Rural power utilities need an outdoor vacuum circuit breaker that sits on a line pole and switches one three-phase 12 kV feeder. It must clear a short circuit by itself, even when the control supply is dead. A lineman on the ground works it with a hook stick. A separate 110 V DC controller does the same remotely.

Closing speed must not depend on who pulls or how hard. An opening command must win at any moment, even halfway through a closing. After a trip, the next closing must not have to wait for power. The lineman must see from below whether the breaker is open or closed, and the controller needs each phase current as 5 A for 600 A.

Nobody visits it for years, in rain, frost and dust. It is a middle-priced product: cost matters, but after reliability. Volume is 1,200 a year.

| Item | Target or limit |
|---|---|
| Rating | 12 kV, 50 Hz, 630 A; breaks 20 kA; 75 kV impulse |
| Air clearance / outdoor creepage | at least 125 / 372 mm |
| Size, open or closed, handles hanging | 1,100 wide, 1,000 high, 500 mm deep |
| Mass | at most 125 kg |
| Hook-stick pull; hook | at most 250 N; up to 40 mm wide |
| Ready to close again on 110 V DC | within 10 s |
| Self-trip, fault between phases, no supply | from 5 kA or less |
| Conductor pull along each line pad | 500 N |
| Disconnector interlock, left end, 105 mm above the feet | moves out at least 20 mm when closed |
| Life | 10,000 operations |
| Environment | −40 to 40 °C, IP54 |
| Pole bracket | four M12 bolts, 926 × 190 mm |
| Line lugs | pads 40 mm wide, two M12 bolts 40 mm apart |
| Earth lug | M12 |

# The design

**Keeping 12 kV off a steel box**

The bracket fixes the width: feet 926 mm apart need a body about 900 mm long. Inside that I can put three vacuum interrupters in one earthed tank, or stand each in its own insulating pole on top of a mechanism box. The tank fits: three 88 mm bottles and four 125 mm gaps make 764 mm. But it needs six bushings, each with 372 mm of creepage, and its inside must stay dry for years. I choose three epoxy poles.

The transformers, 180 mm across, set the smallest pole pitch. Since the bracket gives me the width anyway, I spend it on phase distance and take 340 mm. The terminal hardware is 50 mm wide, so 290 mm of air remains.

Each pole is 603 mm high. The alumina interrupter has a 2.5 mm silicone cushion, because epoxy shrinks as it cures, and then 15 mm of epoxy. The contacts part by 9 mm. Slanted cuts in the cups behind them give the arc an axial field that keeps it diffuse. Current runs through a 24 mm copper stem, a 300 mm² braid (630/300 = 2.1 A/mm²) and a 40 × 10 mm bar, which leaves through a ring transformer of 120 turns: 600/120 = 5 A. The transformer's earthed lead hangs down inside a tail with sheds, so that it too has its creepage.

**Closing at one speed, with or without a supply**

For 20 kA I want 2,000 to 2,500 N on each contact. A spring of 8 mm wire presses 1,940 N, and 2,330 N after 2.6 mm of wipe. A magnetic actuator could hold three of these with few parts, but it closes only with electricity in store, and a hook stick supplies none. Pulling the contacts shut directly makes the speed the lineman's. So a spring stores the closing, and ring or coil merely releases it.

The three contact springs take 3 × 2,135 N × 2.6 mm = 17 J. The opening spring, 290 to 670 N over 30 mm, takes 14 J. The closing spring gives 1,710 to 520 N over 50 mm, or 56 J, which is 1.8 times the sum and leaves a margin for cold grease and moving mass.

It is compressed by a crank of 25 mm throw. The gear motor gives 15 N m at 11 rpm. Through 36:100 gears that is 40 N m against a peak of 31. A one-way clutch lets the crank run ahead of the motor. By hand, a lever and ratchet do the same in four pulls. Five teeth are missing from the ratchet, so that once the spring is charged the pawl finds nothing to push. Past dead centre, a roller on the ratchet rests against the close latch.

**Letting go at any moment**

Twin cams push rollers, and a link from these turns the main shaft. Three cranks on a tie bar lift the poles' insulating rods. If the rollers had a fixed guide, the breaker could open only when the cam allowed it. I therefore anchor their guide links on a second latch, whose tail rests on a half shaft. Turn the half shaft and the anchor swings away, so the linkage collapses at any cam angle. While the poles are closed the rollers stand on the cams' dwell, so the closing spring can be recharged for the next closing.

Three things can turn the half shaft: the left ring, the trip coil, and a coil fed by the outer transformers alone. The coils are weak, so it runs in ball bearings. An oil buffer stops the poles, and a polyurethane bumper stops the rollers, which fly on. While the poles are closed, a small lever blocks the release bar, so that a pull on the closing ring can't fire the spring against no load.

The controller's trip command goes straight to its coil. An auxiliary contact before the coil would end the current by itself, but it makes only as the breaker closes, and a command halfway through a closing would have to wait. So the controller must end each pulse, within 1 s, which the buyer has yet to confirm. Such a pulse warms the coil's 150 g of copper by about 3 K; a lasting 160 W would burn it. It must end its closing pulse as soon. The relay that lets one command close only once picks up as the poles close, so after a closing cut short, a lasting command would fire the spring again when it is recharged, 8 s later.

All this is carried by two 4 mm steel plates, bolted up by six of the twelve M10 bolts that hold the poles. Contact force thus runs from pole to plates and back, and the 3 mm roof carries none of it. The pointer's shaft is pinned to the main shaft, so it shows what the shaft does.

**Shapes that 1,200 a year allow**

Three poles each make 3,600 a year, enough for epoxy moulds with pressure gelation. Sheds slope 18° above and 3° below, and the cores draw out along the pole. The top terminals are forged, then machined on the collar and pad. The small guides are moulded.

Plates, levers and links are laser-cut, because press tools would not pay. The box is one folded sheet of 304 stainless with flared drip skirts, welded to end plates that run down into the feet. Its only door is the gasketed bottom cover. Cams, latches and ratchet are 42CrMo4, nitrided or hardened where they rub. The half shaft and trip latch are nickel plated, as rust there could hinder a trip.

I buy the motor, clutch, buffer, bearings, switches, relay, terminal blocks, glands and braid. The wires to the controller start at one strip that faces the open bottom.

**Putting it together**

The interrupter is brazed, cushioned and cast in. Rod, contact spring, lower housing and transformer follow. The poles go onto the welded box with two bolts each. The mechanism is built and wired on the bench, lifted in from below and hung from the other six pole bolts. An eccentric at each crank then sets the wipe by up to 1.5 mm either way.

The shafts through the front wall come next, then levers, socket and cover. Welded walls never line up with a bolted chassis, so each wall bush floats 1.25 mm on its boss and is screwed down where its shaft puts it.

**Against the brief**

- Rating: 20 kA breaking, 75 kV impulse and temperature rise are to be tested.
- Clearance: met, as 125 mm is needed. 290 mm between phases. To earth it is about 240 mm outside, from bar to transformer lead, and at least 175 mm inside the pole, along the insulating rod.
- Creepage: about 430 mm over the pole and 400 mm over the transformer tail, by adding up the surfaces. Met against 372, with little to spare. The rod has only about 250 mm, and relies on the closed housing round it.
- Size: met. 977 mm wide with the interlock rod out, 908 high, 435 deep, within 1,100 × 1,000 × 500.
- Mass: met. The specified mass is 100 kg. My piece-by-piece estimate is nearer 110. Both are under the limit of 125, but as they differ, the first one gets weighed.
- Hook stick: the rings have a 46 mm bore for a 40 mm hook, met. The pull is to be tested. The worst is 31 N m plus about 2 for the return spring, on 168 × cos 28° = 148 mm, or 223 N before friction. That leaves friction 27 N of the 250 allowed; if it takes more, the lever must be made longer.
- Ready again: met. 190° at 3.96 rpm takes 8.0 s of the 10 allowed.
- Self-trip: to be tested. I estimate 2.5 kA for a three-phase fault and 4.3 kA when only one outer phase carries it. Missed for an earth fault on the middle phase alone.
- Conductor pull: to be tested. 500 N at the top bends the pole's neck with about 300 N m, or 4.6 N/mm². At the outlet, resin that runs through an 8 mm hole keys the bar. How far the 3 mm roof bends at the pole's joint, and how its bolts share the load, must be worked out before that test.
- Interlock: met. It moves out 25 mm where 20 are needed, 105 mm above the feet.
- Closing with no supply, at a speed that no hand sets: met by the layout, as the lever charges the spring, the ring only frees it, and the spring alone drives the poles.
- Opening during a closing: met for the left ring and the controller, as the linkage collapses at any cam angle and no contact holds up the trip coil. The coil's delay is to be tested.
- Phase signals: met in ratio; their accuracy is to be tested.
- Position display: the pointer follows the main shaft; how well it reads from the ground is to be tested.
- Life, IP54 and −40 °C: to be tested.
- Bracket, line lugs and earth: met, with 13.5 mm holes at 926 × 190, 40 × 10 mm pads drilled 40 mm apart, and an M12 bolt.
- Cost: not shown. Parts and labour have to be priced at 1,200 a year.

Three weak spots can't stay. An earth fault on the middle phase alone does not reach the self-trip coil, so the controller must see it, and without supply it can't. Nothing guards against a closing ring that is held down through a recharge: the spring then fires again, even onto a fault. No flag outside shows that the spring is charged, so hands may go in beside it. The box has a breather but no heater. Whether dew then harms latches or terminals stays open: a damp-heat and frost test must show it, and if it does, a heater has to go in.

The model below still lacks these three changes, and each holds up its release:

1. Let the middle transformer work the self-trip too, but so that no fault between two phases cancels itself out, and work out the trip currents anew.
2. Make the release bar let go of the close latch after each firing, until the ring is back.
3. Add a charge flag, driven by the camshaft and sealed for IP54. The charging lever's hub covers the camshaft's front end, so the flag's drive and its way through the wall have to be laid out.

design.py (build123d, millimetres) builds the pieces and their assembly, and ends with product, the parts list, where each made piece names the folder of its shop programs. Its other words: bodies: what moves as one, the first standing still; joins: how the copies of a body hold; joints: a tree, each at 0 in the pose drawn; stops: copies that meet at the end of a range; loops: pins that close a linkage; couples: gears, screws, belts and cables; followers: pushed along until they touch; springs: their two ends; order: each copy with the way it comes from, and how far; show: about six seconds of the product at work; stands: false if it is held, hung or bolted down; mounted: what a wall, door or bench holds; window: a spring in windows of both bodies; pushed: stays until it is moved on; yearly: how many are made in a year; spec: the ratings, loads, sizes and flows of such a product; drives: what moves each axis; harnesses: wires and cables with their ends, holds and runs, cut to length; fills: oil, gas, sand, potting or vacuum in a vessel, not drawn; tolerances: datums, sizes and fits that matter, by piece. Part 1 of 7:

FILE: design.py
"""Outdoor pole-mounted vacuum circuit breaker, 12 kV, 630 A, 20 kA, with a trip-free spring mechanism."""

import math

from build123d import *


# ---------------------------------------------------------------- plane geometry
def polar(radius, angle, about=(0, 0)):
    return (about[0] + radius * math.cos(math.radians(angle)), about[1] + radius * math.sin(math.radians(angle)))


def heading(a, b):
    return math.degrees(math.atan2(b[1] - a[1], b[0] - a[0]))


def swung(point, angle, origin=(0, 0)):
    """A point of a piece that is turned by angle and has its origin at origin."""
    return polar(math.hypot(*point), heading((0, 0), point) + angle, origin)


def knee(a, from_a, b, from_b):
    """Where two links from a and b meet, on the left of the way from a to b."""
    apart = math.dist(a, b)
    corner = math.acos((from_a**2 + apart**2 - from_b**2) / (2 * from_a * apart))
    return polar(from_a, heading(a, b) + math.degrees(corner), a)


def hung(spring, length, pin, angle, pin_neck, post_neck):
    """A tension spring runs off at angle from a pin; its loops lie round necks of these diameters. Gives its ends, and the place of its post."""
    start = polar(-(pin_neck + spring[0]) / 2, angle, pin)
    return (start, polar(length, angle, start)), polar(length - (post_neck + spring[0]) / 2, angle, start)


# ---------------------------------------------------------------- sizes
# Pairs are (x, z); angles count anticlockwise from +x, seen from the front.
RUN_OUT_W, RUN_OUT_DEPTH, RUN_OUT_R = 1.2, 0.6, 0.5  # relief at a ground shoulder
RUN, SLIP, PRESS = 0.06, 0.03, 0.03  # off a running shaft, off a pinned one, onto a pressed one
SIDE_PLAY, END_PLAY, LEAD_IN = 0.5, 0.2, 0.5
PITCHES = {3: 0.5, 4: 0.7, 5: 0.8, 6: 1, 8: 1.25, 10: 1.5, 12: 1.75}
FINE_PITCH = 1.5
CLEARANCE = {3: 3.4, 4: 4.5, 5: 5.5, 6: 6.6, 8: 9, 10: 11}  # holes for screws
RIVET_HOLE_D = 3.1
SEAM = 3  # leg of the fillet seams that show on the box
SHELL_EDGE_R = 0.4  # on its cut edges

# Box
BOX_L, BOX_D, ROOF_Z, WALL = 900, 220, 240, 3
FRONT_Y, REAR_Y, CEILING_Z = -BOX_D / 2, BOX_D / 2, ROOF_Z - WALL
SKIRT_Z, FLARE_LOW_Z, FLARE_HIGH_Z, FLARE = 34, 62, 81, 8
REAR_BEND, REAR_LAND = 75, 4  # the rear edge is folded in two strokes, so that the front wall clears the ram
END_T, END_X = 4, 448  # outer face of an end plate
FOOT_X, FOOT_L, FOOT_HOLE_X, FOOT_HOLE_Y, FOOT_HOLE_D = 475, 240, 463, 95, 13.5
INNER_X, INNER_Y = END_X - END_T, REAR_Y + FLARE - WALL
RIM_W, RIM_T, RIM_Z, GASKET_T, COVER_T = 16, 5, 46, 2, 1.5
FOAM_T, GASKET_STOP = 3, (8, 5.3, GASKET_T)  # the cover's gasket is squeezed by a third, down to a stop round each screw
COVER_Z = RIM_Z - GASKET_T - COVER_T
RIM_X, RIM_Y = INNER_X - RIM_W / 2, INNER_Y - RIM_W / 2
COVER_SIZE, COVER_CORNER, COVER_PITCH, COVER_ROW = (2 * INNER_X - 2, 2 * INNER_Y - 2), 4, 105, 9
COVER_OPENING, COVER_THREAD = (2 * (INNER_X - RIM_W), 2 * (INNER_Y - RIM_W)), 5
COVER_XS = [(k - (COVER_ROW - 1) / 2) * COVER_PITCH for k in range(COVER_ROW)]
COVER_SCREWS = [(x, y) for y in (-RIM_Y, RIM_Y) for x in COVER_XS] + [(-RIM_X, 0), (RIM_X, 0)]
BREATHER_X, BREATHER_D, GLAND_D, GLAND_PLAY, GLAND_Z = -395, 12, 16, 0.3, 215
GLAND_THREAD_L, GLAND_H, GLAND_SEAL_L, GLAND_BORE = 9, 22, 10, 11
SOCKET, SOCKET_D, SOCKET_SCREWS, SOCKET_FLANGE_T, SOCKET_DEPTH, SOCKET_THREAD = (390, 125), 30, 32, 4, 14, 3
SOCKET_CUP = (3.2, 2.4, 4)  # solder cup: diameter, bore, length
SOCKET_PINS = [*[polar(10, 90 + 30 * k) for k in range(12)], *[polar(5.2, 105 + 60 * k) for k in range(6)], (0, 0)]  # 1 to 19
LUG_X, LUG_Y, LUG_W, LUG_H, LUG_T, LUG_EYE_Z, LUG_EYE_D = 188, 102, 33, 46, 4, 27, 18
HANDLE_Z, HANDLE_W, HANDLE_DROP, HANDLE_D, HANDLE_BEND, HANDLE_GAP = 173, 144, 124, 8, 12, 66
KNUCKLE_D, KNUCKLE_BORE, KNUCKLE_L, KNUCKLE_Y = 15, 9, 24, 50
HANDLE_X = END_X + KNUCKLE_D / 2
NAMEPLATE, NAMEPLATE_W, NAMEPLATE_H, NAMEPLATE_RIVETS = (303, 177), 124, 95, (114, 85)
BRACKET_T, BRACKET_DEPTH, TAG_T = 1.5, 19, 1
EARTH, EARTH_BOSS_D, EARTH_BOSS_L, EARTH_TAG_L, EARTH_TAG_ANGLE, EARTH_THREAD = (413, 120), 20, 22, 27, 230, 12

# Controls on the front
ROCKER, CAM, MAIN = (-303, 183), (-119, 152), (156, 110)
CONTROLS = (ROCKER, CAM, MAIN)
SHAFT_D, SHAFT_FLATS, SHAFT_THREAD, SHAFT_THREAD_L = 16, 12, 10, 17
BOSS_D, BOSS_L, BOSS_PILOT_D, BOSS_BORE = 50, 10, 32, 24
BUSH_FLANGE_D, BUSH_FLANGE_T, BUSH_THREAD = 52, 5, 4
BUSH_FLOAT = 1.25  # a bush finds its shaft by so much each way, before its screws are tightened
BUSH_D, BUSH_HOLE_D = BOSS_BORE - 2 * BUSH_FLOAT, BUSH_THREAD + 2 * BUSH_FLOAT
BUSH_SCREWS = [polar(20, angle) for angle in (30, 150, 270)]
SEAL_D, SEAL_W, SEAL_PROUD = 22, 4, 1
BUSH_RING, BUSH_GROOVE_W, BUSH_GROOVE_DEPTH = (28, 1.5), 2, 1.15  # O-ring under the bush's flange
LEVER_PIN_ANGLE = 60  # from a lever to its shaft's cross pin, which is driven from the open bottom
BOSS_Y = FRONT_Y - BOSS_L
BUSH_Y = BOSS_Y - BUSH_FLANGE_T
LEVER_Y, LEVER_T, LEVER_W, RING_D, RING_BORE, RING_EDGE_R = -151, 5, 34, 64, 46, 0.6
ROCKER_ARM, ROCKER_ANGLE, ROCKER_SWING, ROCKER_SET, ROCKER_BENDS = 117, -8, 20, 10, (20, 42)
CHARGE_ARM, CHARGE_ANGLE = 168, 28
CHARGE_SWING = 2 * CHARGE_ANGLE
TAG_L, TAG_W, TAG_FROM_RING, TAG_RIVETS = 45, 32, 51, 35
DIAL_T, DIAL_W, DIAL_H, DIAL_CORNER, DIAL_HUB_R = 1.5, 106, 122, 22, 26
POINTER_Y, POINTER_T, POINTER_L, POINTER_HUB_R, POINTER_SEAT_D, POINTER_FLATS = -132, 2, 80, 16, 10, 8
POINTER_THREAD, POINTER_THREAD_L = 5, 13
MAIN_SWING = 56
POINTER_ANGLE = 90 + MAIN_SWING / 2

# Poles; heights count from the roof
POLE_PITCH = 340
POLE_XS = (-POLE_PITCH, 0, POLE_PITCH)
POLE_FOOT_D, POLE_FOOT_H, NECK_D, NECK_Z = 160, 55, 94, 63
FLANGE_Z, SPLIT_Z, COLLAR_D, COLLAR_Z, BODY_D, BODY_Z, POLE_H = 278, 302, 150, 361, 123, 370, 603
LOWER_SHED_Z, LOWER_SHED_PITCH, LOWER_SHEDS = 92, 27.5, (128, 118, 128, 118, 128)
UPPER_SHED_Z, UPPER_SHED_PITCH, UPPER_SHEDS = 400, 29, (148, 148, 158, 148, 158, 148, 158)
SHED_TIP, SHED_SLOPE, SHED_DRAFT = 2.6, 18, 3
POLE_BOLTS = [polar(60, angle) for angle in (0, 180, 90, 270)]  # the last two also carry the mechanism
FLANGE_BOLTS = [polar(63, 270 + 72 * k) for k in range(5)]
FOOT_INSERT, FLANGE_INSERT, ROD_INSERT = (16, 34), (14, 28), (20, 34)  # diameter and length
FOOT_THREAD, FLANGE_THREAD, WAIST = (10, 23), (8, 17), (14, 8)  # size and depth; the waist's edges, from the round end
CHAMBER_D, CHAMBER_Z, THROAT_D, SPIGOT_H, ROD_ROOM_D = 96, 404, 54, 3, 58
CORD, BASE_RING_D, FLANGE_RING_D, GROOVE_W, GROOVE_DEPTH = 3, 143, 103, 4, 2.3  # O-rings
CUP_GUIDE_D, CUP_GUIDE_T, CUP_GUIDE_PILOT_L, ROOF_HOLE_D = 76, 8, 6, 36
MOULD_WALL, MOULD_RIM, MOULD_FILLET, MOULD_DRAFT = 3.5, 2.2, 0.8, 1
GATE_ROOM = 1.2  # round the stem guide's flange, for the vestige of its gate
BAR_W, BAR_T, BAR_EDGE_R, PAD_HOLE_D, PAD_HOLES = 40, 10, 1.5, 13.5, (20, 60)  # bar end 40
TOP_NUT_H, TERMINAL_D, PAD_ROOT_Z, PAD_L, PAD_ANGLE = 12, 40, 16, 105, 15
TERMINAL_Z = POLE_H + TOP_NUT_H
EAR_W, EAR_Y, EAR_BOLT_Y, EAR_BOLT_Z, EAR_HOLE_D, SLIT = 28, 36, 27, 9, 8.5, 2
PAD_SEAT_L, FORGING_STOCK, FORGING_DRAFT, FORGING_FILLET = 80, 1, 3, 3
OUTLET_Z, OUTLET_FROM, OUTLET_TO, OUTLET_BOSS_Y, OUTLET_BOSS_W = 314, 24, 262, 82, 64
OUTLET_KEY_Y, OUTLET_KEY_D, OUTLET_THREAD = 64, 8, 8  # the resin runs through the bar and keys it
CT_D, CT_L, CT_NOSE_D, CT_NOSE_L = 180, 50, 70, 12
CT_LEAD_D, WINDING_GAP = 8.3, (18, 5)  # cable 2 x 2.5 mm2, and the gap between the winding's ends
CT_RIBS, CT_RIB_W, CT_RIB_H = (100, 122, 144), 6, 3
CT_TAIL, CT_TAIL_D, CT_TAIL_END, CT_SHED_D, CT_SHEDS, CT_SHED_PITCH = 244, 26, 16, 58, 6, 23  # its end, below the bar; 400 of creepage from bar to lead
CT_WINDOW = (BAR_W + 3, BAR_T + 3, 2)
CT_Y = OUTLET_BOSS_Y + GASKET_T
CT_END_Y = CT_Y + CT_L + CT_NOSE_L
CORE_BORE, CORE_D, CORE_W, CORE_PAD_T, WINDING_T, CT_TURNS = 94, 130, 20, 2, 4, 120  # 600/5 A
CT_BRACKET_T, CT_BRACKET_HOLE, CT_GASKET = 3, 18, (BAR_W + 16, 2 * (OUTLET_Z - SPLIT_Z), 4)

# Vacuum interrupter
CONTACT_GAP, CONTACT_D, CONTACT_T, CUP_H, CUP_FLOOR, CUP_BORE, CUP_SLOTS, CUP_SLOT_ANGLE = 9, 50, 4, 18, 6, 38, 6, 40
CUP_SAW_D, CUP_SAW_R, CUP_SAW_Z = 40, 34, 14.5  # the slitting saw, and where its middle ends
SUPPORT_D, SUPPORT_BORE, SUPPORT_H, SUPPORT_VENT_D = 25, 19, CUP_H - CUP_FLOOR, 3
STEM_D, STEM_SPIGOT_D, STEM_SEAT_D, STEM_Z, STEM_TOP_Z, STEM_KEY_W, STEM_KEY_DEPTH = 24, 16, 32, 348, 636, 4, 2
ENVELOPE_Z, ENVELOPE_L, ENVELOPE_D, ENVELOPE_BORE = 429, 130, 88, 76
SEAL_RING_D, SEAL_RING_BORE, SEAL_RING_L, CUSHION_T = 80, 78, 5, 2.5
SEAL_FOOT_D, SEAL_FOOT_T, SEAL_FOOT_R = 86, 1, 0.5
SEAL_RING_SIDE = [(SEAL_FOOT_D / 2, 0), (SEAL_FOOT_D / 2, SEAL_FOOT_T), (SEAL_RING_D / 2, SEAL_FOOT_T, SEAL_FOOT_R), (SEAL_RING_D / 2, SEAL_RING_L)]
LOW_CAP_Z, HIGH_CAP_Z = ENVELOPE_Z - SEAL_RING_L, ENVELOPE_Z + ENVELOPE_L + SEAL_RING_L
CAP_T, CAP_H, SHIELD_T, END_SHIELD_Z = 1.5, 12, 1, 567
ARC_SHIELD_Z, ARC_SHIELD_D, ARC_SHIELD_L, ARC_SHIELD_STEP = 478, 68, 62, 2.5
RIB_BORE, RIB_W = ARC_SHIELD_D + 1, 10  # the shield grows 0.55 more than the envelope's rib in the furnace
BELLOWS_D, BELLOWS_BORE, BELLOWS_L = 46, 34, 50
BOTTLE_LOW_Z, BOTTLE_HIGH_Z = LOW_CAP_Z - CAP_H, HIGH_CAP_Z + CAP_H
BELLOWS_Z = BOTTLE_LOW_Z + CAP_T
MOVING_FACE_Z = 496
FIXED_FACE_Z = MOVING_FACE_Z + CONTACT_GAP
MOVING_CUP_Z, FIXED_CUP_Z = MOVING_FACE_Z - CONTACT_T - CUP_H, FIXED_FACE_Z + CONTACT_T + CUP_H
STEM_GUIDE_D, STEM_GUIDE_L, STEM_COLLAR_D, STEM_HEAD_D, STEM_RELIEF = 44, 31, 40, 32, (21.7, 4)
STEM_KEY_END = BOTTLE_LOW_Z + 2 - STEM_Z
CAP_LINE = [(STEM_SEAT_D / 2, CAP_H - CAP_T / 2), (30, CAP_H - CAP_T / 2), (36, CAP_T / 2), (ENVELOPE_D / 2, CAP_T / 2)]
ARC_SHIELD_R, END_SHIELD_R, END_SHIELD_L = (ARC_SHIELD_D - SHIELD_T) / 2, BELLOWS_D / 2 + 3, 17
SHIELD_SHOULDER = ENVELOPE_Z + (ENVELOPE_L + RIB_W - RIB_BORE) / 2 + ARC_SHIELD_R + SHIELD_T / math.sqrt(2) - ARC_SHIELD_Z  # it lies on the rib's flank, at 45 degrees
ARC_SHIELD_LINE = [(ARC_SHIELD_R - 4, SHIELD_T / 2), (ARC_SHIELD_R, SHIELD_T / 2), (ARC_SHIELD_R, SHIELD_SHOULDER),
                   (ARC_SHIELD_R + ARC_SHIELD_STEP, SHIELD_SHOULDER + ARC_SHIELD_STEP), (ARC_SHIELD_R + ARC_SHIELD_STEP, ARC_SHIELD_L)]
END_SHIELD_LINE = [(STEM_D / 2 + 0.05, SHIELD_T / 2), (END_SHIELD_R, SHIELD_T / 2), (END_SHIELD_R, -END_SHIELD_L)]

# Shunt, insulating rod and contact spring
STEM_BLOCK, BLOCK_H, BLOCK_FLOOR, BLOCK_HOLES, STEM_FLATS = (75, 30, 3), 15, 8, 64, 20  # the holes take a pin spanner
SHUNT_W, SHUNT_T, SHUNT_BOW_Y, SHUNT_END_Y, SHUNT_FOOT_R = 54, 8, -14.5, STEM_BLOCK[1] / 2, 17
SHUNT_Z = OUTLET_Z - BAR_T / 2 - SHUNT_T
SHUNT_SCREWS = [(-10, 32), (10, 32)]
ROD_Z, ROD_TOP_Z, ROD_D, ROD_SHED_D, ROD_SHEDS, ROD_SHED_PITCH = 109, 284, 32, 48, 6, 20
ROD_THREAD, STUD_D, STUD_DEPTH, STUD_THREAD_L, STEM_THREAD_L, SPINDLE_THREAD_L = 12, 18, 26, 41, 24, 18
STEM_WASHER = (29, 13, 3)  # DIN 6796 M12, drawn flat
STUD_SHOULDER = STEM_Z - SHUNT_T - STEM_WASHER[2] - ROD_TOP_Z
SPRING_CUP_D, SPRING_CUP_Z, SPRING_SEAT_D, SPRING_SEAT_Z, SPRING_SEAT_T = 28, -22, 45, 16, 5
STUD_FLATS, STUD_FLATS_Z, STUD_FLATS_L = 15, 3, 10
SPINDLE_D, SPINDLE_TIP_Z, SPINDLE_RELIEF, SPRING_PILOT_D, WIPE_ROOM = 14, -11, (9.4, 3), 26, 4
CUP_BORE_Z = SPRING_CUP_Z + 7
ECCENTRIC_D, ECCENTRIC, ECCENTRIC_FLAT, ECCENTRIC_FILLET = 16, 1.5, 4.2, 2  # it sets the wipe by 1.5 each way
CUP_EYE_PLAY, CUP_EYE_END, CUP_LEAD_IN = 2 * ECCENTRIC + 1, 14, 2
LIFT_THREAD, LIFT_THREAD_L, LIFT_FLAT, LIFT_SQUARE, LIFT_SQUARE_L = 8, 13, 4.05, 6, 6

# Springs: wire, outside diameter, active coils, free length
CONTACT_SPRING, CONTACT_SPRING_L = (8, 44, 6, 93), 80  # presses 1,940 N, and 2,330 N when closed
CLOSING_SPRING, CLOSING_SPRING_L = (7, 42, 24, 292), 220  # presses 1,710 N charged, 520 N spent: 56 J
OPENING_SPRING, OPENING_SPRING_L = (4.5, 30, 20, 141), 164  # pulls 290 N open, 670 N closed
LEVER_SPRING, LEVER_SPRING_L = (1.4, 10, 53, 92), 130
CENTRING_SPRING, CENTRING_SPRING_L = (2.5, 14, 13, 59), 52  # presses 140 N: either ring stays put under 30 N, and is right down at 85
LATCH_SPRING, LATCH_SPRING_L = (1, 9, 25, 41), 48
RESET_SPRING, RESET_SPRING_L = (1.2, 10, 22, 44), 60
PAWL_SPRING, PAWL_SPRING_L = (0.7, 7, 26, 31), 40
RETURN_SPRING, RETURN_SPRING_L = (0.6, 6.4, 16, 35), 23  # presses 5 N, and 9 N at full stroke: load current leaves the overcurrent armature at rest
LOOP_ANGLE = 245  # of a tension spring's ends

# Chassis
PLATE_T, PLATE_IN, PLATE_FROM, PLATE_TO, PLATE_Z, PLATE_FLANGE_Y = 4, 35, -365, 415, 54, 76
PLATE_OUT = PLATE_IN + PLATE_T
HAND_HOLES, HAND_HOLE_W, HAND_HOLE_H = [(x, 126) for x in (-312, 68, 368)], 60, 86
PILLARS, PILLAR_D = [(-178, 84), (-335, 66), (110, 205), (295, 208)], 14  # the second stands 4 beyond the closed tie bar
CHASSIS_THREAD, UNIT_THREAD, SMALL_THREAD = (6, 14), 5, 4  # size and depth in pillars and block; screws of housings and motor; of coils, flap and electrics
BEARING_BORE, BEARING_D, BEARING_W, BEARING_RING_D = 20, 42, 12, 27  # ball bearing 6004
BEARING_Y, BEARING_SEAT_D, BEARING_ROOM_D = PLATE_IN - BEARING_W, BEARING_BORE + 0.01, BEARING_D  # k5; the outer ring slides in H7
HOUSING_D, HOUSING_PILOT_D, HOUSING_BORE = 70, 48, 36
HOUSING_SCREWS = [polar(30, angle) for angle in (0, 120, 240)]
JOURNAL_D, PLAIN_WALL, PLAIN_L, PLAIN_FLANGE_T = 12, 2, 8, 2  # flanged bronze bushes
PLAIN_D = JOURNAL_D + 2 * PLAIN_WALL
SHOULDER_Y = PLATE_IN - PLAIN_FLANGE_T - END_PLAY
PLAIN_END_Y = PLATE_IN - PLAIN_FLANGE_T + PLAIN_L
TRIP_BEARING_D, TRIP_BEARING_W, TRIP_RING_D, TRIP_FLANGE_D, TRIP_FLANGE_T = 21, 5, 14.9, 23, 1.1  # flanged ball bearing F6801
TRIP_BEARING_Y, TRIP_SEAT_D = PLATE_IN - TRIP_FLANGE_T - END_PLAY / 2, JOURNAL_D + 0.01
PIN_D, PIN_HEAD, LIFT_HEAD_L, EYE_R, CLIP_BORE, CLIP_T, PIN_TIP = 10, (14, 2.5), 14, 11, 8, 1, 2.5
DOWEL_D, SMALL_DOWEL_D, PIN_WINDOW_D = 6, 4, 30
GROMMET_D, GROMMET_BORE, GROMMETS = 20, 14, [(-256, 112), (-20, 100)]

# Linkage: layers from the middle plane outward
LINK_T, CHEEK_T, STRAP_T, CAM_T = 10, 5, 4, 10
CHEEK_Y = LINK_T / 2 + SIDE_PLAY
DRIVE_LINK_Y, GUIDE_LINK_Y = CHEEK_Y + CHEEK_T + SIDE_PLAY, CHEEK_Y + CAM_T + SIDE_PLAY
SHORT_GRIP, MIDDLE_GRIP, LONG_GRIP = 2 * (CHEEK_Y + CHEEK_T), 2 * (DRIVE_LINK_Y + STRAP_T), 2 * (GUIDE_LINK_Y + STRAP_T)
LIFT_ARM, DRIVE_ARM, TIE_ARM, CRANK_Z, CRANK_SHAFT_D, TIE_W = 45, 100, 140, 205, 20, 16
CRANKS = [(x + LIFT_ARM, CRANK_Z) for x in POLE_XS]
MAIN_SHAFT_D, MAIN_IN_ARM, MAIN_OUT_ARM, MAIN_IN_ANGLE, MAIN_OUT_ANGLE = 25, 36, 31, 118, 256
MAIN_FRONT_Y, MAIN_REAR_Y, TONGUE_T, TONGUE_L = -92, 44, 4, 6
COUPLING_L, COUPLING_PIN_Y = 17, -84
MAIN_LINK, MAIN_LINK_SAG, DRIVE_LINK, GUIDE_LINK = 231, 21, 95, 65
MAIN_IN, MAIN_OUT = polar(MAIN_IN_ARM, MAIN_IN_ANGLE, MAIN), polar(MAIN_OUT_ARM, MAIN_OUT_ANGLE, MAIN)
MAIN_IN_SHUT = polar(MAIN_IN_ARM, MAIN_IN_ANGLE - MAIN_SWING, MAIN)
MAIN_OUT_SHUT = polar(MAIN_OUT_ARM, MAIN_OUT_ANGLE - MAIN_SWING, MAIN)
CRANK_OPEN = heading(CRANKS[1], knee(MAIN_OUT, DRIVE_LINK, CRANKS[1], DRIVE_ARM)) + 90
CRANK_SHUT = heading(CRANKS[1], knee(MAIN_OUT_SHUT, DRIVE_LINK, CRANKS[1], DRIVE_ARM)) + 90
LIFT_PINS = [polar(LIFT_ARM, 180 + CRANK_OPEN, crank) for crank in CRANKS]
DRIVE_PINS = [polar(DRIVE_ARM, 270 + CRANK_OPEN, crank) for crank in CRANKS]
TIE_PINS = [polar(TIE_ARM, 270 + CRANK_OPEN, crank) for crank in CRANKS]
LIFT_PIN_SHUT = polar(LIFT_ARM, 180 + CRANK_SHUT, CRANKS[1])
WIPE_ARM = LIFT_ARM + ECCENTRIC  # in the middle of its setting, the eccentric points away from the crank's shaft
CUP_EYES = [polar(WIPE_ARM, 180 + CRANK_OPEN, crank) for crank in CRANKS]
STROKE = polar(WIPE_ARM, 180 + CRANK_SHUT, CRANKS[1])[1] - CUP_EYES[1][1]  # contact gap and wipe
INTERLOCK_Z, INTERLOCK_D, INTERLOCK_TIP_X, INTERLOCK_EYE_L, INTERLOCK_THREAD_L = 105, 8, -477, 36, 10
INTERLOCK_THREAD, INTERLOCK_RELIEF, INTERLOCK_BORE, INTERLOCK_SLOT = 6, (4.4, 2), 8.2, (2.5, PIN_D + 0.2)
INTERLOCK_BUSH_D, INTERLOCK_BUSH_L, INTERLOCK_HEX, INTERLOCK_SEAL_Z, INTERLOCK_GROOVE = 16, 15, 25, 3, (10.4, 2)

# Cams and trip latch
CAM_SEAT_D, CAM_FLAT, CAM_COLLAR_D, CAM_NOSE_Y = 24, 10.5, 28, -74
CAM_RELIEF_D, CAM_RELIEFS = 3, [(side * math.sqrt((CAM_SEAT_D / 2)**2 - CAM_FLAT**2), CAM_FLAT) for side in (-1, 1)]  # in the corners of the flat
CAM_HOLE_D, CAM_HOLES = 8, [polar(33, angle) for angle in (210, 330)]  # the cam is milled on these, and timed by them
ROLLER_D, NEEDLE_D, LINK_SPACER = 22, 14, (15, PIN_D + 0.2)
ANCHOR_ARM, ANCHOR_ANGLE = 64, -45
ANCHOR = polar(ANCHOR_ARM, ANCHOR_ANGLE, CAM)
ROLLER, ROLLER_SHUT = knee(ANCHOR, GUIDE_LINK, MAIN_IN, MAIN_LINK), knee(ANCHOR, GUIDE_LINK, MAIN_IN_SHUT, MAIN_LINK)
DWELL_PITCH_R, DWELL_FROM, DWELL_TO, CAM_RUN_UP, ROLLER_PLAY = math.dist(CAM, ROLLER_SHUT), 165, 21, 18, 0.5
DWELL_R = DWELL_PITCH_R - ROLLER_D / 2 - RUN
ROLLER_TRIPPED = knee(CAM, DWELL_PITCH_R, MAIN_IN, MAIN_LINK)
TRIP_SWING = heading(CAM, ROLLER_TRIPPED) - heading(CAM, ROLLER_SHUT)
BUMPER, BUMPER_D, BUMPER_H, BUMPER_THREAD = (-86, 218), 30, 12, 6  # its face lies 1 over the tripped rollers
BRIDGE_T, BRIDGE_BEND, BRIDGE_W, BRIDGE_FOOT_Z, BRIDGE_SCREWS = 6, 10, 30, 203, [(BUMPER[0] + side * 7.5, 210) for side in (-1, 1)]
CAM_SPENT = 170  # degrees from charged to the closing spring's lower dead centre
TAIL_R, HALF_SHAFT_R, HALF_SHAFT_ANGLE, HALF_SHAFT_D, HALF_SHAFT_FLAT, HALF_SHAFT_SET = 67, 66.5, 150, 16, 1.5, 22
HALF_SHAFT = polar(HALF_SHAFT_R, HALF_SHAFT_ANGLE, CAM)
TAIL_SECTOR, LATCH_HOLES = 50, [polar(40, 120), polar(38, ANCHOR_ANGLE)]  # the latch is milled on these holes
FLAP_SEAT, FLAP_SEAT_W, FLAP_T, FLAP_W, HALF_SHAFT_GAP, HALF_SHAFT_FILLET = 5.5, 14, 3, 12, LINK_T + 4, 1
FLAP_X, FLAP_TOE, FLAP_TOP = HALF_SHAFT[0] - FLAP_SEAT, -30, 31
RESET_EAR, RESET_FORK_ANGLE, EAR_R, HOOK_HOLE_D = polar(30, 265), 255, 4, 3

# Front bay: latches, ratchet and opening spring
LATCH_Y, LATCH_T, RATCHET_Y, RATCHET_T, SECTOR_Y, SECTOR_T, SPRING_Y = -45, 8, -54, 8, -63, 6, -74
PAWL_MID_Y, LATCH_MID_Y = RATCHET_Y - RATCHET_T / 2, LATCH_Y - LATCH_T / 2
ARM_T, ARM_W, ROCKER_HUB_Y, RATCHET_HUB_D, RATCHET_HUB_L, CHARGE_HUB_D = 12, 10, -41.5, 30, 14, 28
CHARGE_SPACER = (22, SHAFT_D + 0.2)
STOP_ROLLER_R, STOP_ROLLER_D, STOP_PIN_D, STOP_SEAT_D, STOP_NEEDLE_D, STOP_HEAD_D, PROP_L = 28, 18, 9, 8, 13, 15, 43
STOP_ROLLER, STOP_RACE_D = polar(STOP_ROLLER_R, 90, CAM), STOP_PIN_D - 0.01
CLOSE_LATCH = (STOP_ROLLER[0] + STOP_ROLLER_D / 2 + PROP_L, STOP_ROLLER[1])
LATCH_EAR, LATCH_HEEL = (-1.5, 39), (0, -28)
RELEASE_Z, RELEASE_W, RELEASE_GUIDES = 209, 20, (-270, -128)
RELEASE_ARM = RELEASE_Z - ROCKER[1]
RELEASE_TRAVEL = RELEASE_ARM * math.sin(math.radians(ROCKER_SWING))
RELEASE_PINS = (FLAP_X + DOWEL_D / 2, CLOSE_LATCH[0] - (ARM_W + DOWEL_D) / 2)
RELEASE_FROM, RELEASE_TO, TRIP_PIN_SLOT = ROCKER[0] - 9, RELEASE_PINS[1] + 8, (round(2 * RELEASE_TRAVEL), DOWEL_D + 2)
CENTRING_X, CENTRING_W, KEEPER_T, KEEPER_WINDOW_W = -223, 24, 2, CENTRING_SPRING[1] - 0.5  # the spring's middle; the width round it
CENTRING_ENDS = [(CENTRING_X + side * CENTRING_SPRING_L / 2, RELEASE_Z) for side in (-1, 1)]
KEEPER_YS = (RATCHET_Y + END_PLAY + KEEPER_T, RATCHET_Y - STRAP_T - END_PLAY)
FLAP_STOP, LATCH_STOP = (RELEASE_PINS[0], HALF_SHAFT[1] + 18), (RELEASE_PINS[1], CLOSE_LATCH[1] + 19)
RATCHET_TIP_R, RATCHET_ROOT_R, RATCHET_FILLET, RATCHET_PITCH, RATCHET_TEETH, LAST_TOOTH = 42, 37, 1, 15, 19, 248
PAWL_PIVOT, PAWL_HUB_R, PAWL_TAIL = polar(52, 35), 9, 16  # about the ratchet's axis, with the pawl's tip on +x
DRIVE_PAWL_ANGLE, HOLD_PAWL_ANGLE, HOLD_PAWL_LIFT = 305, 177, 2.5  # the last stroke ends 9 degrees past dead centre, 1 before the latch
DRIVE_PAWL, HOLD_PAWL = swung(PAWL_PIVOT, DRIVE_PAWL_ANGLE, CAM), swung(PAWL_PIVOT, HOLD_PAWL_ANGLE, CAM)
DRIVE_TAIL, HOLD_TAIL = polar(PAWL_TAIL, DRIVE_PAWL_ANGLE, DRIVE_PAWL), polar(PAWL_TAIL, HOLD_PAWL_ANGLE + HOLD_PAWL_LIFT, HOLD_PAWL)
LEVER_STOP_R, LEVER_STOP_ANGLE, POST_D = 80, 282, 12
LEVER_STOP = polar(LEVER_STOP_R, LEVER_STOP_ANGLE, CAM)
SECTOR_HOOK = polar(30, 298, CAM)
OPENING_ARM, OPENING_ANGLE = 32, 328
OPENING_PIN = polar(OPENING_ARM, OPENING_ANGLE, MAIN)

# Closing interlock: a lever whose finger lies under the head of the middle pole's lift pin
BLOCKER, BLOCKER_NOSE, BLOCKER_EAR_ANGLE = (-34, 215), (-2, 5), 262  # its pivot; its nose's edges, above the pivot; its spring's ear, from the finger
BLOCKER_EAR = polar(PAWL_HUB_R + EAR_R, BLOCKER_EAR_ANGLE)
FINGER_R, FINGER_W, FINGER_Y = 34.5, 6, -16
BLOCKER_OPEN, BLOCKER_SHUT = (heading(BLOCKER, pin) - math.degrees(math.asin((PIN_HEAD[0] + FINGER_W) / 2 / math.dist(BLOCKER, pin)))
                              for pin in (LIFT_PINS[1], LIFT_PIN_SHUT))
BLOCKER_TAIL = swung(BLOCKER_EAR, BLOCKER_OPEN, BLOCKER)

# Tension springs and what their loops lie round
POST_NECK_D, POST_NECK_W, ANCHOR_NECK_D = 4.5, 1.8, 7.5
NECK_PIN_L, NECK_PIN_NECK, NECK_PIN_HEAD = 12, (1.5, 1), 2  # DIN 1469 C: the neck's diameter and width; its middle, from the end
FORK_W, FORK_DEPTH, FORK_SAW_D = 2, 5.5, 40  # a saw cut in either latch, and its depth beyond the pin
FLAP_HOOK, FLAP_HOOK_D = (FLAP_X - FLAP_T / 2, HALF_SHAFT[1] + FLAP_TOP - FLAP_T / 2), 3.7  # the square land over a hole, and the neck that it equals
FLAP_SPRING_Y = PLATE_IN + PLATE_OUT + LATCH_MID_Y
OPENING_SLANT, LEVER_SLANT, LATCH_SLANT, RESET_SLANT = 30, -2, 177, 208
LATCH_HOOK, RESET_HOOK, PAWL_TAILS = swung(LATCH_EAR, 0, CLOSE_LATCH), swung(RESET_EAR, 0, CAM), (DRIVE_TAIL, HOLD_TAIL, BLOCKER_TAIL)
PAWL_SLANTS = (DRIVE_PAWL_ANGLE - 90, HOLD_PAWL_ANGLE + HOLD_PAWL_LIFT - 90, BLOCKER_OPEN + BLOCKER_EAR_ANGLE + 90)
OPENING_SPRING_ENDS, OPENING_POST = hung(OPENING_SPRING, OPENING_SPRING_L, OPENING_PIN, OPENING_SLANT, ANCHOR_NECK_D, ANCHOR_NECK_D)
LEVER_SPRING_ENDS, LEVER_POST = hung(LEVER_SPRING, LEVER_SPRING_L, SECTOR_HOOK, LEVER_SLANT, POST_NECK_D, POST_NECK_D)
LATCH_SPRING_ENDS, LATCH_POST = hung(LATCH_SPRING, LATCH_SPRING_L, LATCH_HOOK, LATCH_SLANT, HOOK_HOLE_D, POST_NECK_D)
FLAP_SPRING_ENDS, FLAP_POST = hung(LATCH_SPRING, LATCH_SPRING_L, FLAP_HOOK, 0, FLAP_HOOK_D, POST_NECK_D)
RESET_SPRING_ENDS, RESET_POST = hung(RESET_SPRING, RESET_SPRING_L, RESET_HOOK, RESET_SLANT, HOOK_HOLE_D, POST_NECK_D)
PAWL_SPRING_ENDS, (DRIVE_POST, HOLD_POST, BLOCKER_POST) = zip(*[hung(PAWL_SPRING, PAWL_SPRING_L, tail, slant, NECK_PIN_NECK[0], POST_NECK_D)
                                                                for tail, slant in zip(PAWL_TAILS, PAWL_SLANTS)])

# Studs and posts of the plates
GUIDE_STUDS = [(x, RELEASE_Z) for x in RELEASE_GUIDES]
STUDS = [HOLD_PAWL, CLOSE_LATCH, *GUIDE_STUDS, BLOCKER, LEVER_STOP, OPENING_POST]
FRONT_POSTS, REAR_POSTS = [HOLD_POST, BLOCKER_POST, LATCH_POST, LEVER_POST, LATCH_STOP], [FLAP_POST, RESET_POST, FLAP_STOP]
STUD_THREAD, STUD_THREAD_REACH, STUD_HEX, ANCHOR_HEX = 8, 15, 14, (20, 14)  # flats; flats and height
POST_SHANK_D, POST_HEAD, POST_COLLAR = 5, (7, 1.5), (10, 4.5)  # the riveted head and the collar: diameter and height

# Rear bay: motor drive and closing spring
MODULE, WHEEL_TEETH, PINION_TEETH, BACKLASH, GEAR_Y, GEAR_W = 1.5, 100, 36, 0.1, 46, 12
MOTOR_ANGLE = 57 * 360 / WHEEL_TEETH
MOTOR = polar(MODULE * (WHEEL_TEETH + PINION_TEETH) / 2, MOTOR_ANGLE, CAM)
PINION_ANGLE = MOTOR_ANGLE + 180 / PINION_TEETH
MOTOR_D, MOTOR_L, MOTOR_PILOT_D, MOTOR_SHAFT_D, PINION_HUB_D, PINION_HUB_L = 52, 125, 26, 12, 24, 10
PINION_PIN_Y = GEAR_Y + GEAR_W + PINION_HUB_L / 2
MOTOR_SCREWS = [polar(21, 45 + 90 * k) for k in range(4)]
CLUTCH_D, CLUTCH_W, CLUTCH_Y = 47, 14, 44  # one-way clutch bearing 20 x 47 x 14
CLUTCH_SHIM = (28, BEARING_BORE + 0.1, 1)  # DIN 988: it keeps the crank disc off the outer ring
WHEEL_BORE, WHEEL_HOLE_D, WHEEL_HOLES = CLUTCH_D - 0.02, 25, [polar(49, 30 + 60 * k) for k in range(6)]
SHAFT_KEY, SHAFT_KEY_R, WHEEL_KEY, WHEEL_KEY_R = (6, 4), 7.5, (3, 3), 22  # width and height; radius of the underside
DISC_Y, DISC_D, DISC_NOTCH, THROW, THROW_ANGLE = CLUTCH_Y + CLUTCH_W + CLUTCH_SHIM[2], 76, 1.5, 25, -6
THROW_PIN, DISC_PIN_ANGLE = polar(THROW, THROW_ANGLE, CAM), 60
CLOSING_Y, CLOSING_SLANT, SPRING_LINK, SPRING_LINK_T, CLOSING_SEAT_T = 75.5, 5, 110, 8, 6
SPRING_GUIDE_D, SPRING_GUIDE_L, SPRING_TAIL_D = 25, CLOSING_SPRING_L - 5, 14
TRUNNION_D, TRUNNION_W, TRUNNION_HEAD = 20, 24, (50, CLOSING_SPRING[1])
TRUNNION_BUSH_D = TRUNNION_D + 2 * PLAIN_WALL
CAGE_THREAD, CAGE_L = 12, CLOSING_SPRING_L + 2 * THROW + TRUNNION_W + 3  # from the seat to the washer behind the trunnion
CAGE_THREAD_FROM, CAGE_THREAD_TO = CAGE_L - 6, CLOSING_SPRING[3] + TRUNNION_W + 10
CLOSING_FROM = polar(SPRING_LINK + CLOSING_SEAT_T, CLOSING_SLANT, THROW_PIN)
CLOSING_TO = polar(CLOSING_SPRING_L, CLOSING_SLANT, CLOSING_FROM)
TRUNNION = polar(TRUNNION_W / 2, CLOSING_SLANT, CLOSING_TO)

# Closing, trip and overcurrent solenoids; z counts back from the push rod's tip at rest
COIL_STROKE, COIL_Z, COIL_L, COIL_W, COIL_AXIS_H, COIL_SLIDE = 9, 11, 58, 40, 21, 5
YOKE_T, YOKE_TOP, YOKE_EAR_W, COIL_SPACER_D, COIL_SPACER_L = 5, 13, 12, 8, 6
COIL_SCREWS = [(52, side * 26) for side in (-1, 1)]
LINER_D, LINER_BORE, LINER_SEAT_D, LINER_Z, LINER_L = 20, 19, 20.1, COIL_Z + YOKE_T, COIL_L - YOKE_T
ARMATURE_D, ARMATURE_TIP_D, POLE_FACE_D, POLE_FACE_Z, POLE_SPIGOT_D, POLE_CONE = LINER_BORE - 0.25, 8.5, 18, 38, 12, 60
POLE_SLOPE = math.tan(math.radians(POLE_CONE / 2))
POLE_ROOT_Z = POLE_FACE_Z - (POLE_FACE_D - ARMATURE_TIP_D) / 2 / POLE_SLOPE
SHIM, SHIM_Z = (8, 4.1, 0.3), POLE_ROOT_Z + COIL_STROKE  # brass: it keeps the cones apart, so that the armature lets go
SPRING_POCKET_D = 6.8
ARMATURE_Z, RETURN_SPRING_Z = SHIM_Z + SHIM[2], SHIM_Z - RETURN_SPRING_L
PUSH_ROD_D, PUSH_ROD_GUIDE_D, PUSH_ROD_SEAT, ROD_CLIP = 4, 4.2, (3.9, 12), (7, 3.2, 0.6)  # the seat's diameter and depth; E-clip DIN 6799 3.2
BOBBIN_D, BOBBIN_BORE, BOBBIN_FLANGE_T, BOBBIN_L = 40, 20.2, 1.6, COIL_L - 2 * YOKE_T - 2 * END_PLAY
COIL_WINDING_D, COIL_WINDING_BORE, COIL_WINDING_L = 38.5, 22.4, 38
RELEASE_WINDING = (2880, 0.28, 1.45)  # turns, wire, amperes: 24 layers of 120, 76 ohm for 110 V
OVERCURRENT_WINDING = (76, 1.8, 9.1)  # 4 layers of 19; it carries the difference of two 5 A secondaries
COIL_GAP = 2  # the armature's free run, before its rod strikes
TRIP_COIL, CLOSE_COIL = (FLAP_X - FLAP_T - COIL_GAP, HALF_SHAFT[1] - 25), (CLOSE_LATCH[0] + ARM_W / 2 + COIL_GAP, CLOSE_LATCH[1] + LATCH_HEEL[1])
TRIP_COIL_Y, CLOSE_COIL_Y = (face + COIL_SPACER_L - COIL_AXIS_H for face in (PLATE_OUT, -PLATE_IN))
COILS = {"closing": (CLOSE_COIL, CLOSE_COIL_Y, 0), "trip": (TRIP_COIL, -TRIP_COIL_Y, 180), "overcurrent": (TRIP_COIL, TRIP_COIL_Y, 180)}  # tip, y, angle of z

# Buffer and electrics
BUFFER, BUFFER_D, BUFFER_L, BUFFER_STROKE = (240, 92), 20, 75, 12  # its stop face
PLUNGER_D, PLUNGER_L = 8, 45
BUFFER_BLOCK_X, BUFFER_BLOCK_W, BUFFER_SCREW_PITCH = 270, 30, 16
BUFFER_SCREWS = [(BUFFER_BLOCK_X + side * BUFFER_SCREW_PITCH / 2, BUFFER[1]) for side in (-1, 1)]
SWITCH = (CAM[0], CAM[1] - DISC_D / 2 + DISC_NOTCH)  # tip of the limit switch's button
SWITCH_Y, SWITCH_T, SWITCH_THREAD, SWITCH_SCREWS = 62.5, 14, 3, [(-20, -14), (20, -14)]
SWITCH_W, SWITCH_H, SWITCH_BUTTON_L = 50, 26, 5.5
SWITCH_BRACKET_T, SWITCH_BRACKET_Z, SWITCH_SETTING, SWITCH_FEET = 3, 51, 1.5, [(CAM[0] + side * 10, 58.5) for side in (-1, 1)]

AUX_D, AUX_DECKS, AUX_DECK, AUX_FOOT_H, AUX_SCREWS = 44, 4, 10, 10, [(-41, 0), (41, 0)]
RELAY, RELAY_SIZE, LIMITER, LIMITER_SIZE = (88, 108), (28, 36, 36), (36, 102), (48, 32, 32)  # width, height, depth
UNIT_EAR_T, UNIT_EAR_R = 2, 6
UNIT_SCREWS = [(x, z + side * (size[1] / 2 + UNIT_EAR_R)) for (x, z), size in ((RELAY, RELAY_SIZE), (LIMITER, LIMITER_SIZE)) for side in (-1, 1)]
RAIL, RAIL_L, RAIL_H, RAIL_SCREWS, TERMINALS, TERMINAL_PITCH, STRIP_H = (267, 136), 120, 7.5, (-53, 53), 18, 5.2, 44
RAIL_Y, RAIL_BRACKET_W, RAIL_FOOT_H, STRIP_FACE, STRIP_ROW = 68, 14, 19, 38, 12  # last: the strip's face above the rail, and the pitch of its three rows
RAIL_FEET = [(RAIL[0] + x, RAIL[1] + RAIL_FOOT_H) for x in RAIL_SCREWS]
BOND, BOND_THREAD, BOND_L, BOND_FLANGE = (335, 100), 6, 10, (7.5, 0.8)  # earth stud inside the rear wall
BOND_Y, BOND_LUG, BOND_LUG_L, BOND_BARREL_Z = REAR_Y - WALL - BOND_FLANGE[1], (11, 6.5, 0.8), 16, 2.2

# Terminals of the electric units, by their marks
SMALL_TAB, LARGE_TAB = (4.8, 0.8, 6.5), (6.3, 0.8, 8)  # quick-connect tabs IEC 61210: width, thickness, length
SWITCH_TABS = {mark: 8 * (k - 2.5) for k, mark in enumerate(("14", "13", "22", "21", "32", "31"))}  # x, from the button
AUX_TAB_ANGLE, AUX_TAB_ZS = 45, [AUX_FOOT_H + 6 + deck * AUX_DECK for deck in range(AUX_DECKS)]
RELAY_TABS = {"11": (9, 10), "12": (9, 18), "14": (9, 26), "A2": (-9, 14), "A1": (-9, 22)}  # in its underside, beside the screw: x, and depth from the plate
LIMITER_SCREWS, LIMITER_SCREW_DROP, RING_LUG_T = {mark: 11.5 * (k - 1.5) for k, mark in enumerate("ABCN")}, 4, 1
BARRIER = (1.2, 20, 7)  # between the limiter's terminals
ENTRY_D, ENTRY_DEPTH = 4.4, 10  # a push-in terminal takes one ferrule, to 2.5 mm2
JUNCTIONS, JUNCTION_WAYS = [(GROMMETS[0][0], 68), (-36, 68)], (6, 2)  # blocks at which the leads of motor and coils meet the loom
JUNCTION_PITCH, JUNCTION_W, JUNCTION_H, JUNCTION_ROWS, JUNCTION_EAR, PEG_HOLE_D = 6, 24, 20, 14, 11, 4.5
JUNCTION_SCREWS = [(x + side * (ways * JUNCTION_PITCH / 2 + JUNCTION_EAR), z) for (x, z), ways in zip(JUNCTIONS, JUNCTION_WAYS) for side in (-1, 1)]
JUNCTION_PEGS = [(x, z + side * JUNCTION_ROWS / 2) for x, z in JUNCTIONS for side in (-1, 1)]
MOTOR_LEAD_Z, MOTOR_LEAD_BUSH_D, COIL_LEAD_Z = 5 - MOTOR_L, 8, COIL_Z + (COIL_L + COIL_WINDING_L) / 2 - 5

# What the wires are tied to
HOLDER_L, HOLDER_W, HOLDER_H, HOLDER_FLOOR, HOLDER_SLOT = 12, 18, 8, 2, (5.2, 1.5)
STANDOFF_L, STANDOFF_HEX, STANDOFF_THREAD_L = 30, 7, 6
WALL_STUD_D, WALL_STUD_L, WALL_STUD_FOOT = 6, 8, (15, 1)
LOOM_Z, WALL_RUN_Z, PAST_GLAND = 61, 223, 45
WALL_DROP = [(374, 184), (360, 108)]  # beyond the reach of the closing spring's rod, and beside the socket
LOOM_POSTS = [(x, LOOM_Z) for x in (211, 101, 20, -80, -170)]  # the loom stands off the rear plate, clear of the gears and of the middle pole's bolt
TAIL_HOLDERS = [(x, LOOM_Z) for x in (324, 258)]  # on the rear plate, for the socket's wires
CROSSING_POSTS = [polar(16, angle, grommet) for grommet, angle in zip(GROMMETS, (280, 180))]  # between the plates, beside the grommets
WALL_HOLDERS = [*[((x + PAST_GLAND + k * POLE_PITCH / 3, WALL_RUN_Z), 0) for x in POLE_XS[:2] for k in range(3)],
                *[(spot, 270) for spot in WALL_DROP]]  # inside the rear wall, with the way of the transformers' cores


# ---------------------------------------------------------------- sketches and features
BASE = (Align.CENTER, Align.CENTER, Align.MIN)
HANG = (Align.CENTER, Align.CENTER, Align.MAX)
ALONG_X, ALONG_Y = (0, 90, 0), (90, 0, 0)


def corners_of(sketch, points):
    return [vertex for vertex in sketch.vertices() if any(math.dist((vertex.X, vertex.Y), point) < 0.001 for point in points)]


def inner_corners(sketch):
    """Where the outline turns into the metal."""
    edges = sketch.face().outer_wire().order_edges()
    up = sketch.face().normal_at().Z
    return corners_of(sketch, [tuple(a @ 1)[:2] for a, b in zip(edges, [*edges[1:], edges[0]]) if (a % 1).cross(b % 0).Z * up < -0.2])


def outline(*corners, plane=Plane.XY):
    """A face through the corners; a third number rounds that corner."""
    with BuildSketch(plane) as sketch:
        Polygon(*[corner[:2] for corner in corners], align=None)
        for radius in sorted({corner[2] for corner in corners if len(corner) > 2}):
            fillet(corners_of(sketch, [corner[:2] for corner in corners if corner[2:] == (radius,)]), radius)
    return sketch.sketch


def profile(*corners):
    """Half a section, as (radius, z), to revolve about z."""
    return outline(*corners, plane=Plane.XZ)


def stepped(start, *steps):
    """Half section of a shaft from z = start; each step is (diameter, z of its end), and may add a radius for its corners. Both ends are chamfered."""
    corners, z = [], start
    for d, end, *radius in steps:
        corners += [(d / 2, z, *radius), (d / 2, end, *radius)]
        z = end
    first, last = corners[0][0], corners[-1][0]
    return profile((0, start), (first - LEAD_IN, start), (first, start + LEAD_IN), *corners[1:-1],
                   (last, z - LEAD_IN), (last - LEAD_IN, z), (0, z))


def rims(part, *circles):
    """The round edges (diameter, z) of a turned piece."""
    return [edge for edge in part.edges().filter_by(GeomType.CIRCLE)
            if any(math.dist((2 * edge.radius, edge.arc_center.Z), circle) < 0.001 for circle in circles)]


def clipped(d, z):
    """The last steps of a pin that carries its load up to z: the groove of an E-clip DIN 6799 8, and the tip."""
    return (d, z + END_PLAY), (CLIP_BORE, z + END_PLAY + CLIP_T + 0.05), (d, z + END_PLAY + PIN_TIP)


def run_out(d, end):
    """The step that relieves a ground diameter next to its shoulder."""
    return d - 2 * RUN_OUT_DEPTH, end, RUN_OUT_R


def hook_groove(z):
    """The last steps of a post that takes the opening spring's hook at z."""
    wire = OPENING_SPRING[0]
    return (POST_D, z - wire / 2 - 0.25), (ANCHOR_NECK_D, z + wire / 2 + 0.25), (POST_D, z + 7)


def small_hook_groove(d, z):
    """The last steps of a post that takes a small spring's hook at z."""
    return (d, z - POST_NECK_W / 2), (POST_NECK_D, z + POST_NECK_W / 2), (DOWEL_D, z + 4)


def relieved(d, relief):
    """The first steps of a stud that screws home against its shoulder at z = 0; the relief is (diameter, width)."""
    return (d, -relief[1]), (relief[0], 0)


def sheet_side(middle, t, side, inside):
    """Corners of the left (side 1) or right (-1) face of a bent sheet, from its middle line and inside radius."""
    ways = [heading(a, b) for a, b in zip(middle, middle[1:])]
    corners = []
    for point, before, after in zip(middle, [ways[0], *ways], [*ways, ways[-1]]):
        turn = (after - before + 180) % 360 - 180
        corner = polar(t / 2 / math.cos(math.radians(turn / 2)), before + turn / 2 + 90 * side, point)
        corners.append((*corner, inside if turn * side > 0 else inside + t) if turn else corner)
    return corners


def folded(middle, t, plane, inside=None):
    """The section of a bent sheet; the inside radius is one thickness unless given."""
    left, right = (sheet_side(middle, t, side, inside or t) for side in (1, -1))
    return outline(*left, *right[::-1], plane=plane)


def hull(*discs):
    """The outline that a band takes round discs (centre, radius), listed anticlockwise."""
    touches = []
    for (a, ra), (b, rb) in zip(discs, [*discs[1:], discs[0]]):
        out = heading(a, b) - math.degrees(math.acos((ra - rb) / math.dist(a, b)))
        touches.append((polar(ra, out, a), polar(rb, out, b), polar(1, out + 90)))
    with BuildSketch() as sketch:
        with BuildLine():
            for (start, end, way), following in zip(touches, [*touches[1:], touches[0]]):
                Line(start, end)
                TangentArc(end, following[0], tangent=way)
        make_face()
    return sketch.sketch


def flatted(d, above, below=None):
    """A circle with a flat at y = above, and another at y = -below."""
    with BuildSketch() as sketch:
        Circle(d / 2)
        with Locations((0, above)):
            Rectangle(2 * d, above + (below or d), align=(Align.CENTER, Align.MAX), mode=Mode.INTERSECT)
    return sketch.sketch


def squared(d, flats):
    """A circle with four flats."""
    with BuildSketch() as sketch:
        Circle(d / 2)
        Rectangle(flats, flats, mode=Mode.INTERSECT)
    return sketch.sketch


def hexagon(flats):
    with BuildSketch() as sketch:
        RegularPolygon(flats / 2, 6, major_radius=False)
    return sketch.sketch


def tapped(d, depth):
    """The room of a blind tapped hole down from z = 0: thread, three pitches of core hole, drill point."""
    core, floor = (d - PITCHES[d]) / 2, -depth - 3 * PITCHES[d]
    with BuildPart() as room:
        revolve(profile((0, 0), (d / 2, 0), (d / 2, -depth), (core, -depth), (core, floor), (0, floor - 0.6 * core)), Axis.Z)
    return room.part


def drill_before(d):
    """The drill that goes before a reamer."""
    return d - (0.2 if d <= 13 else 0.5)


def reamed(d, depth):
    """The room of a blind reamed hole down from z = 0: the fit, a short length as drilled, drill point."""
    core, floor = drill_before(d) / 2, -depth - 1
    with BuildPart() as room:
        revolve(profile((0, 0), (d / 2, 0), (d / 2, -depth), (core, -depth), (core, floor), (0, floor - 0.36 * core)), Axis.Z)
    return room.part


def sheds(core_d, first_z, pitch, diameters):
    """Corners of a row of sheds, from the bottom up."""
    corners = []
    for k, d in enumerate(diameters):
        z, reach = first_z + k * pitch, (d - core_d) / 2
        corners += [(core_d / 2, z - SHED_TIP / 2 - reach * math.tan(math.radians(SHED_DRAFT)), 2),
                    (d / 2, z - SHED_TIP / 2, 1.4), (d / 2, z + SHED_TIP / 2, 1.4),
                    (core_d / 2, z + SHED_TIP / 2 + reach * math.tan(math.radians(SHED_SLOPE)), 3)]
    return corners


def waisted(d, length):
    """What is cast into resin, up from z = 0: a waist against pulling, a round end. The shank is knurled against turning."""
    r, (near, far) = d / 2, (length - edge for edge in WAIST)
    with BuildPart() as anchor:
        revolve(profile((0, 0), (r, 0), (r, near), (r - 1, near + 1), (r - 1, far - 1), (r, far), (r, length, 3), (0, length)), Axis.Z)
    return anchor.part
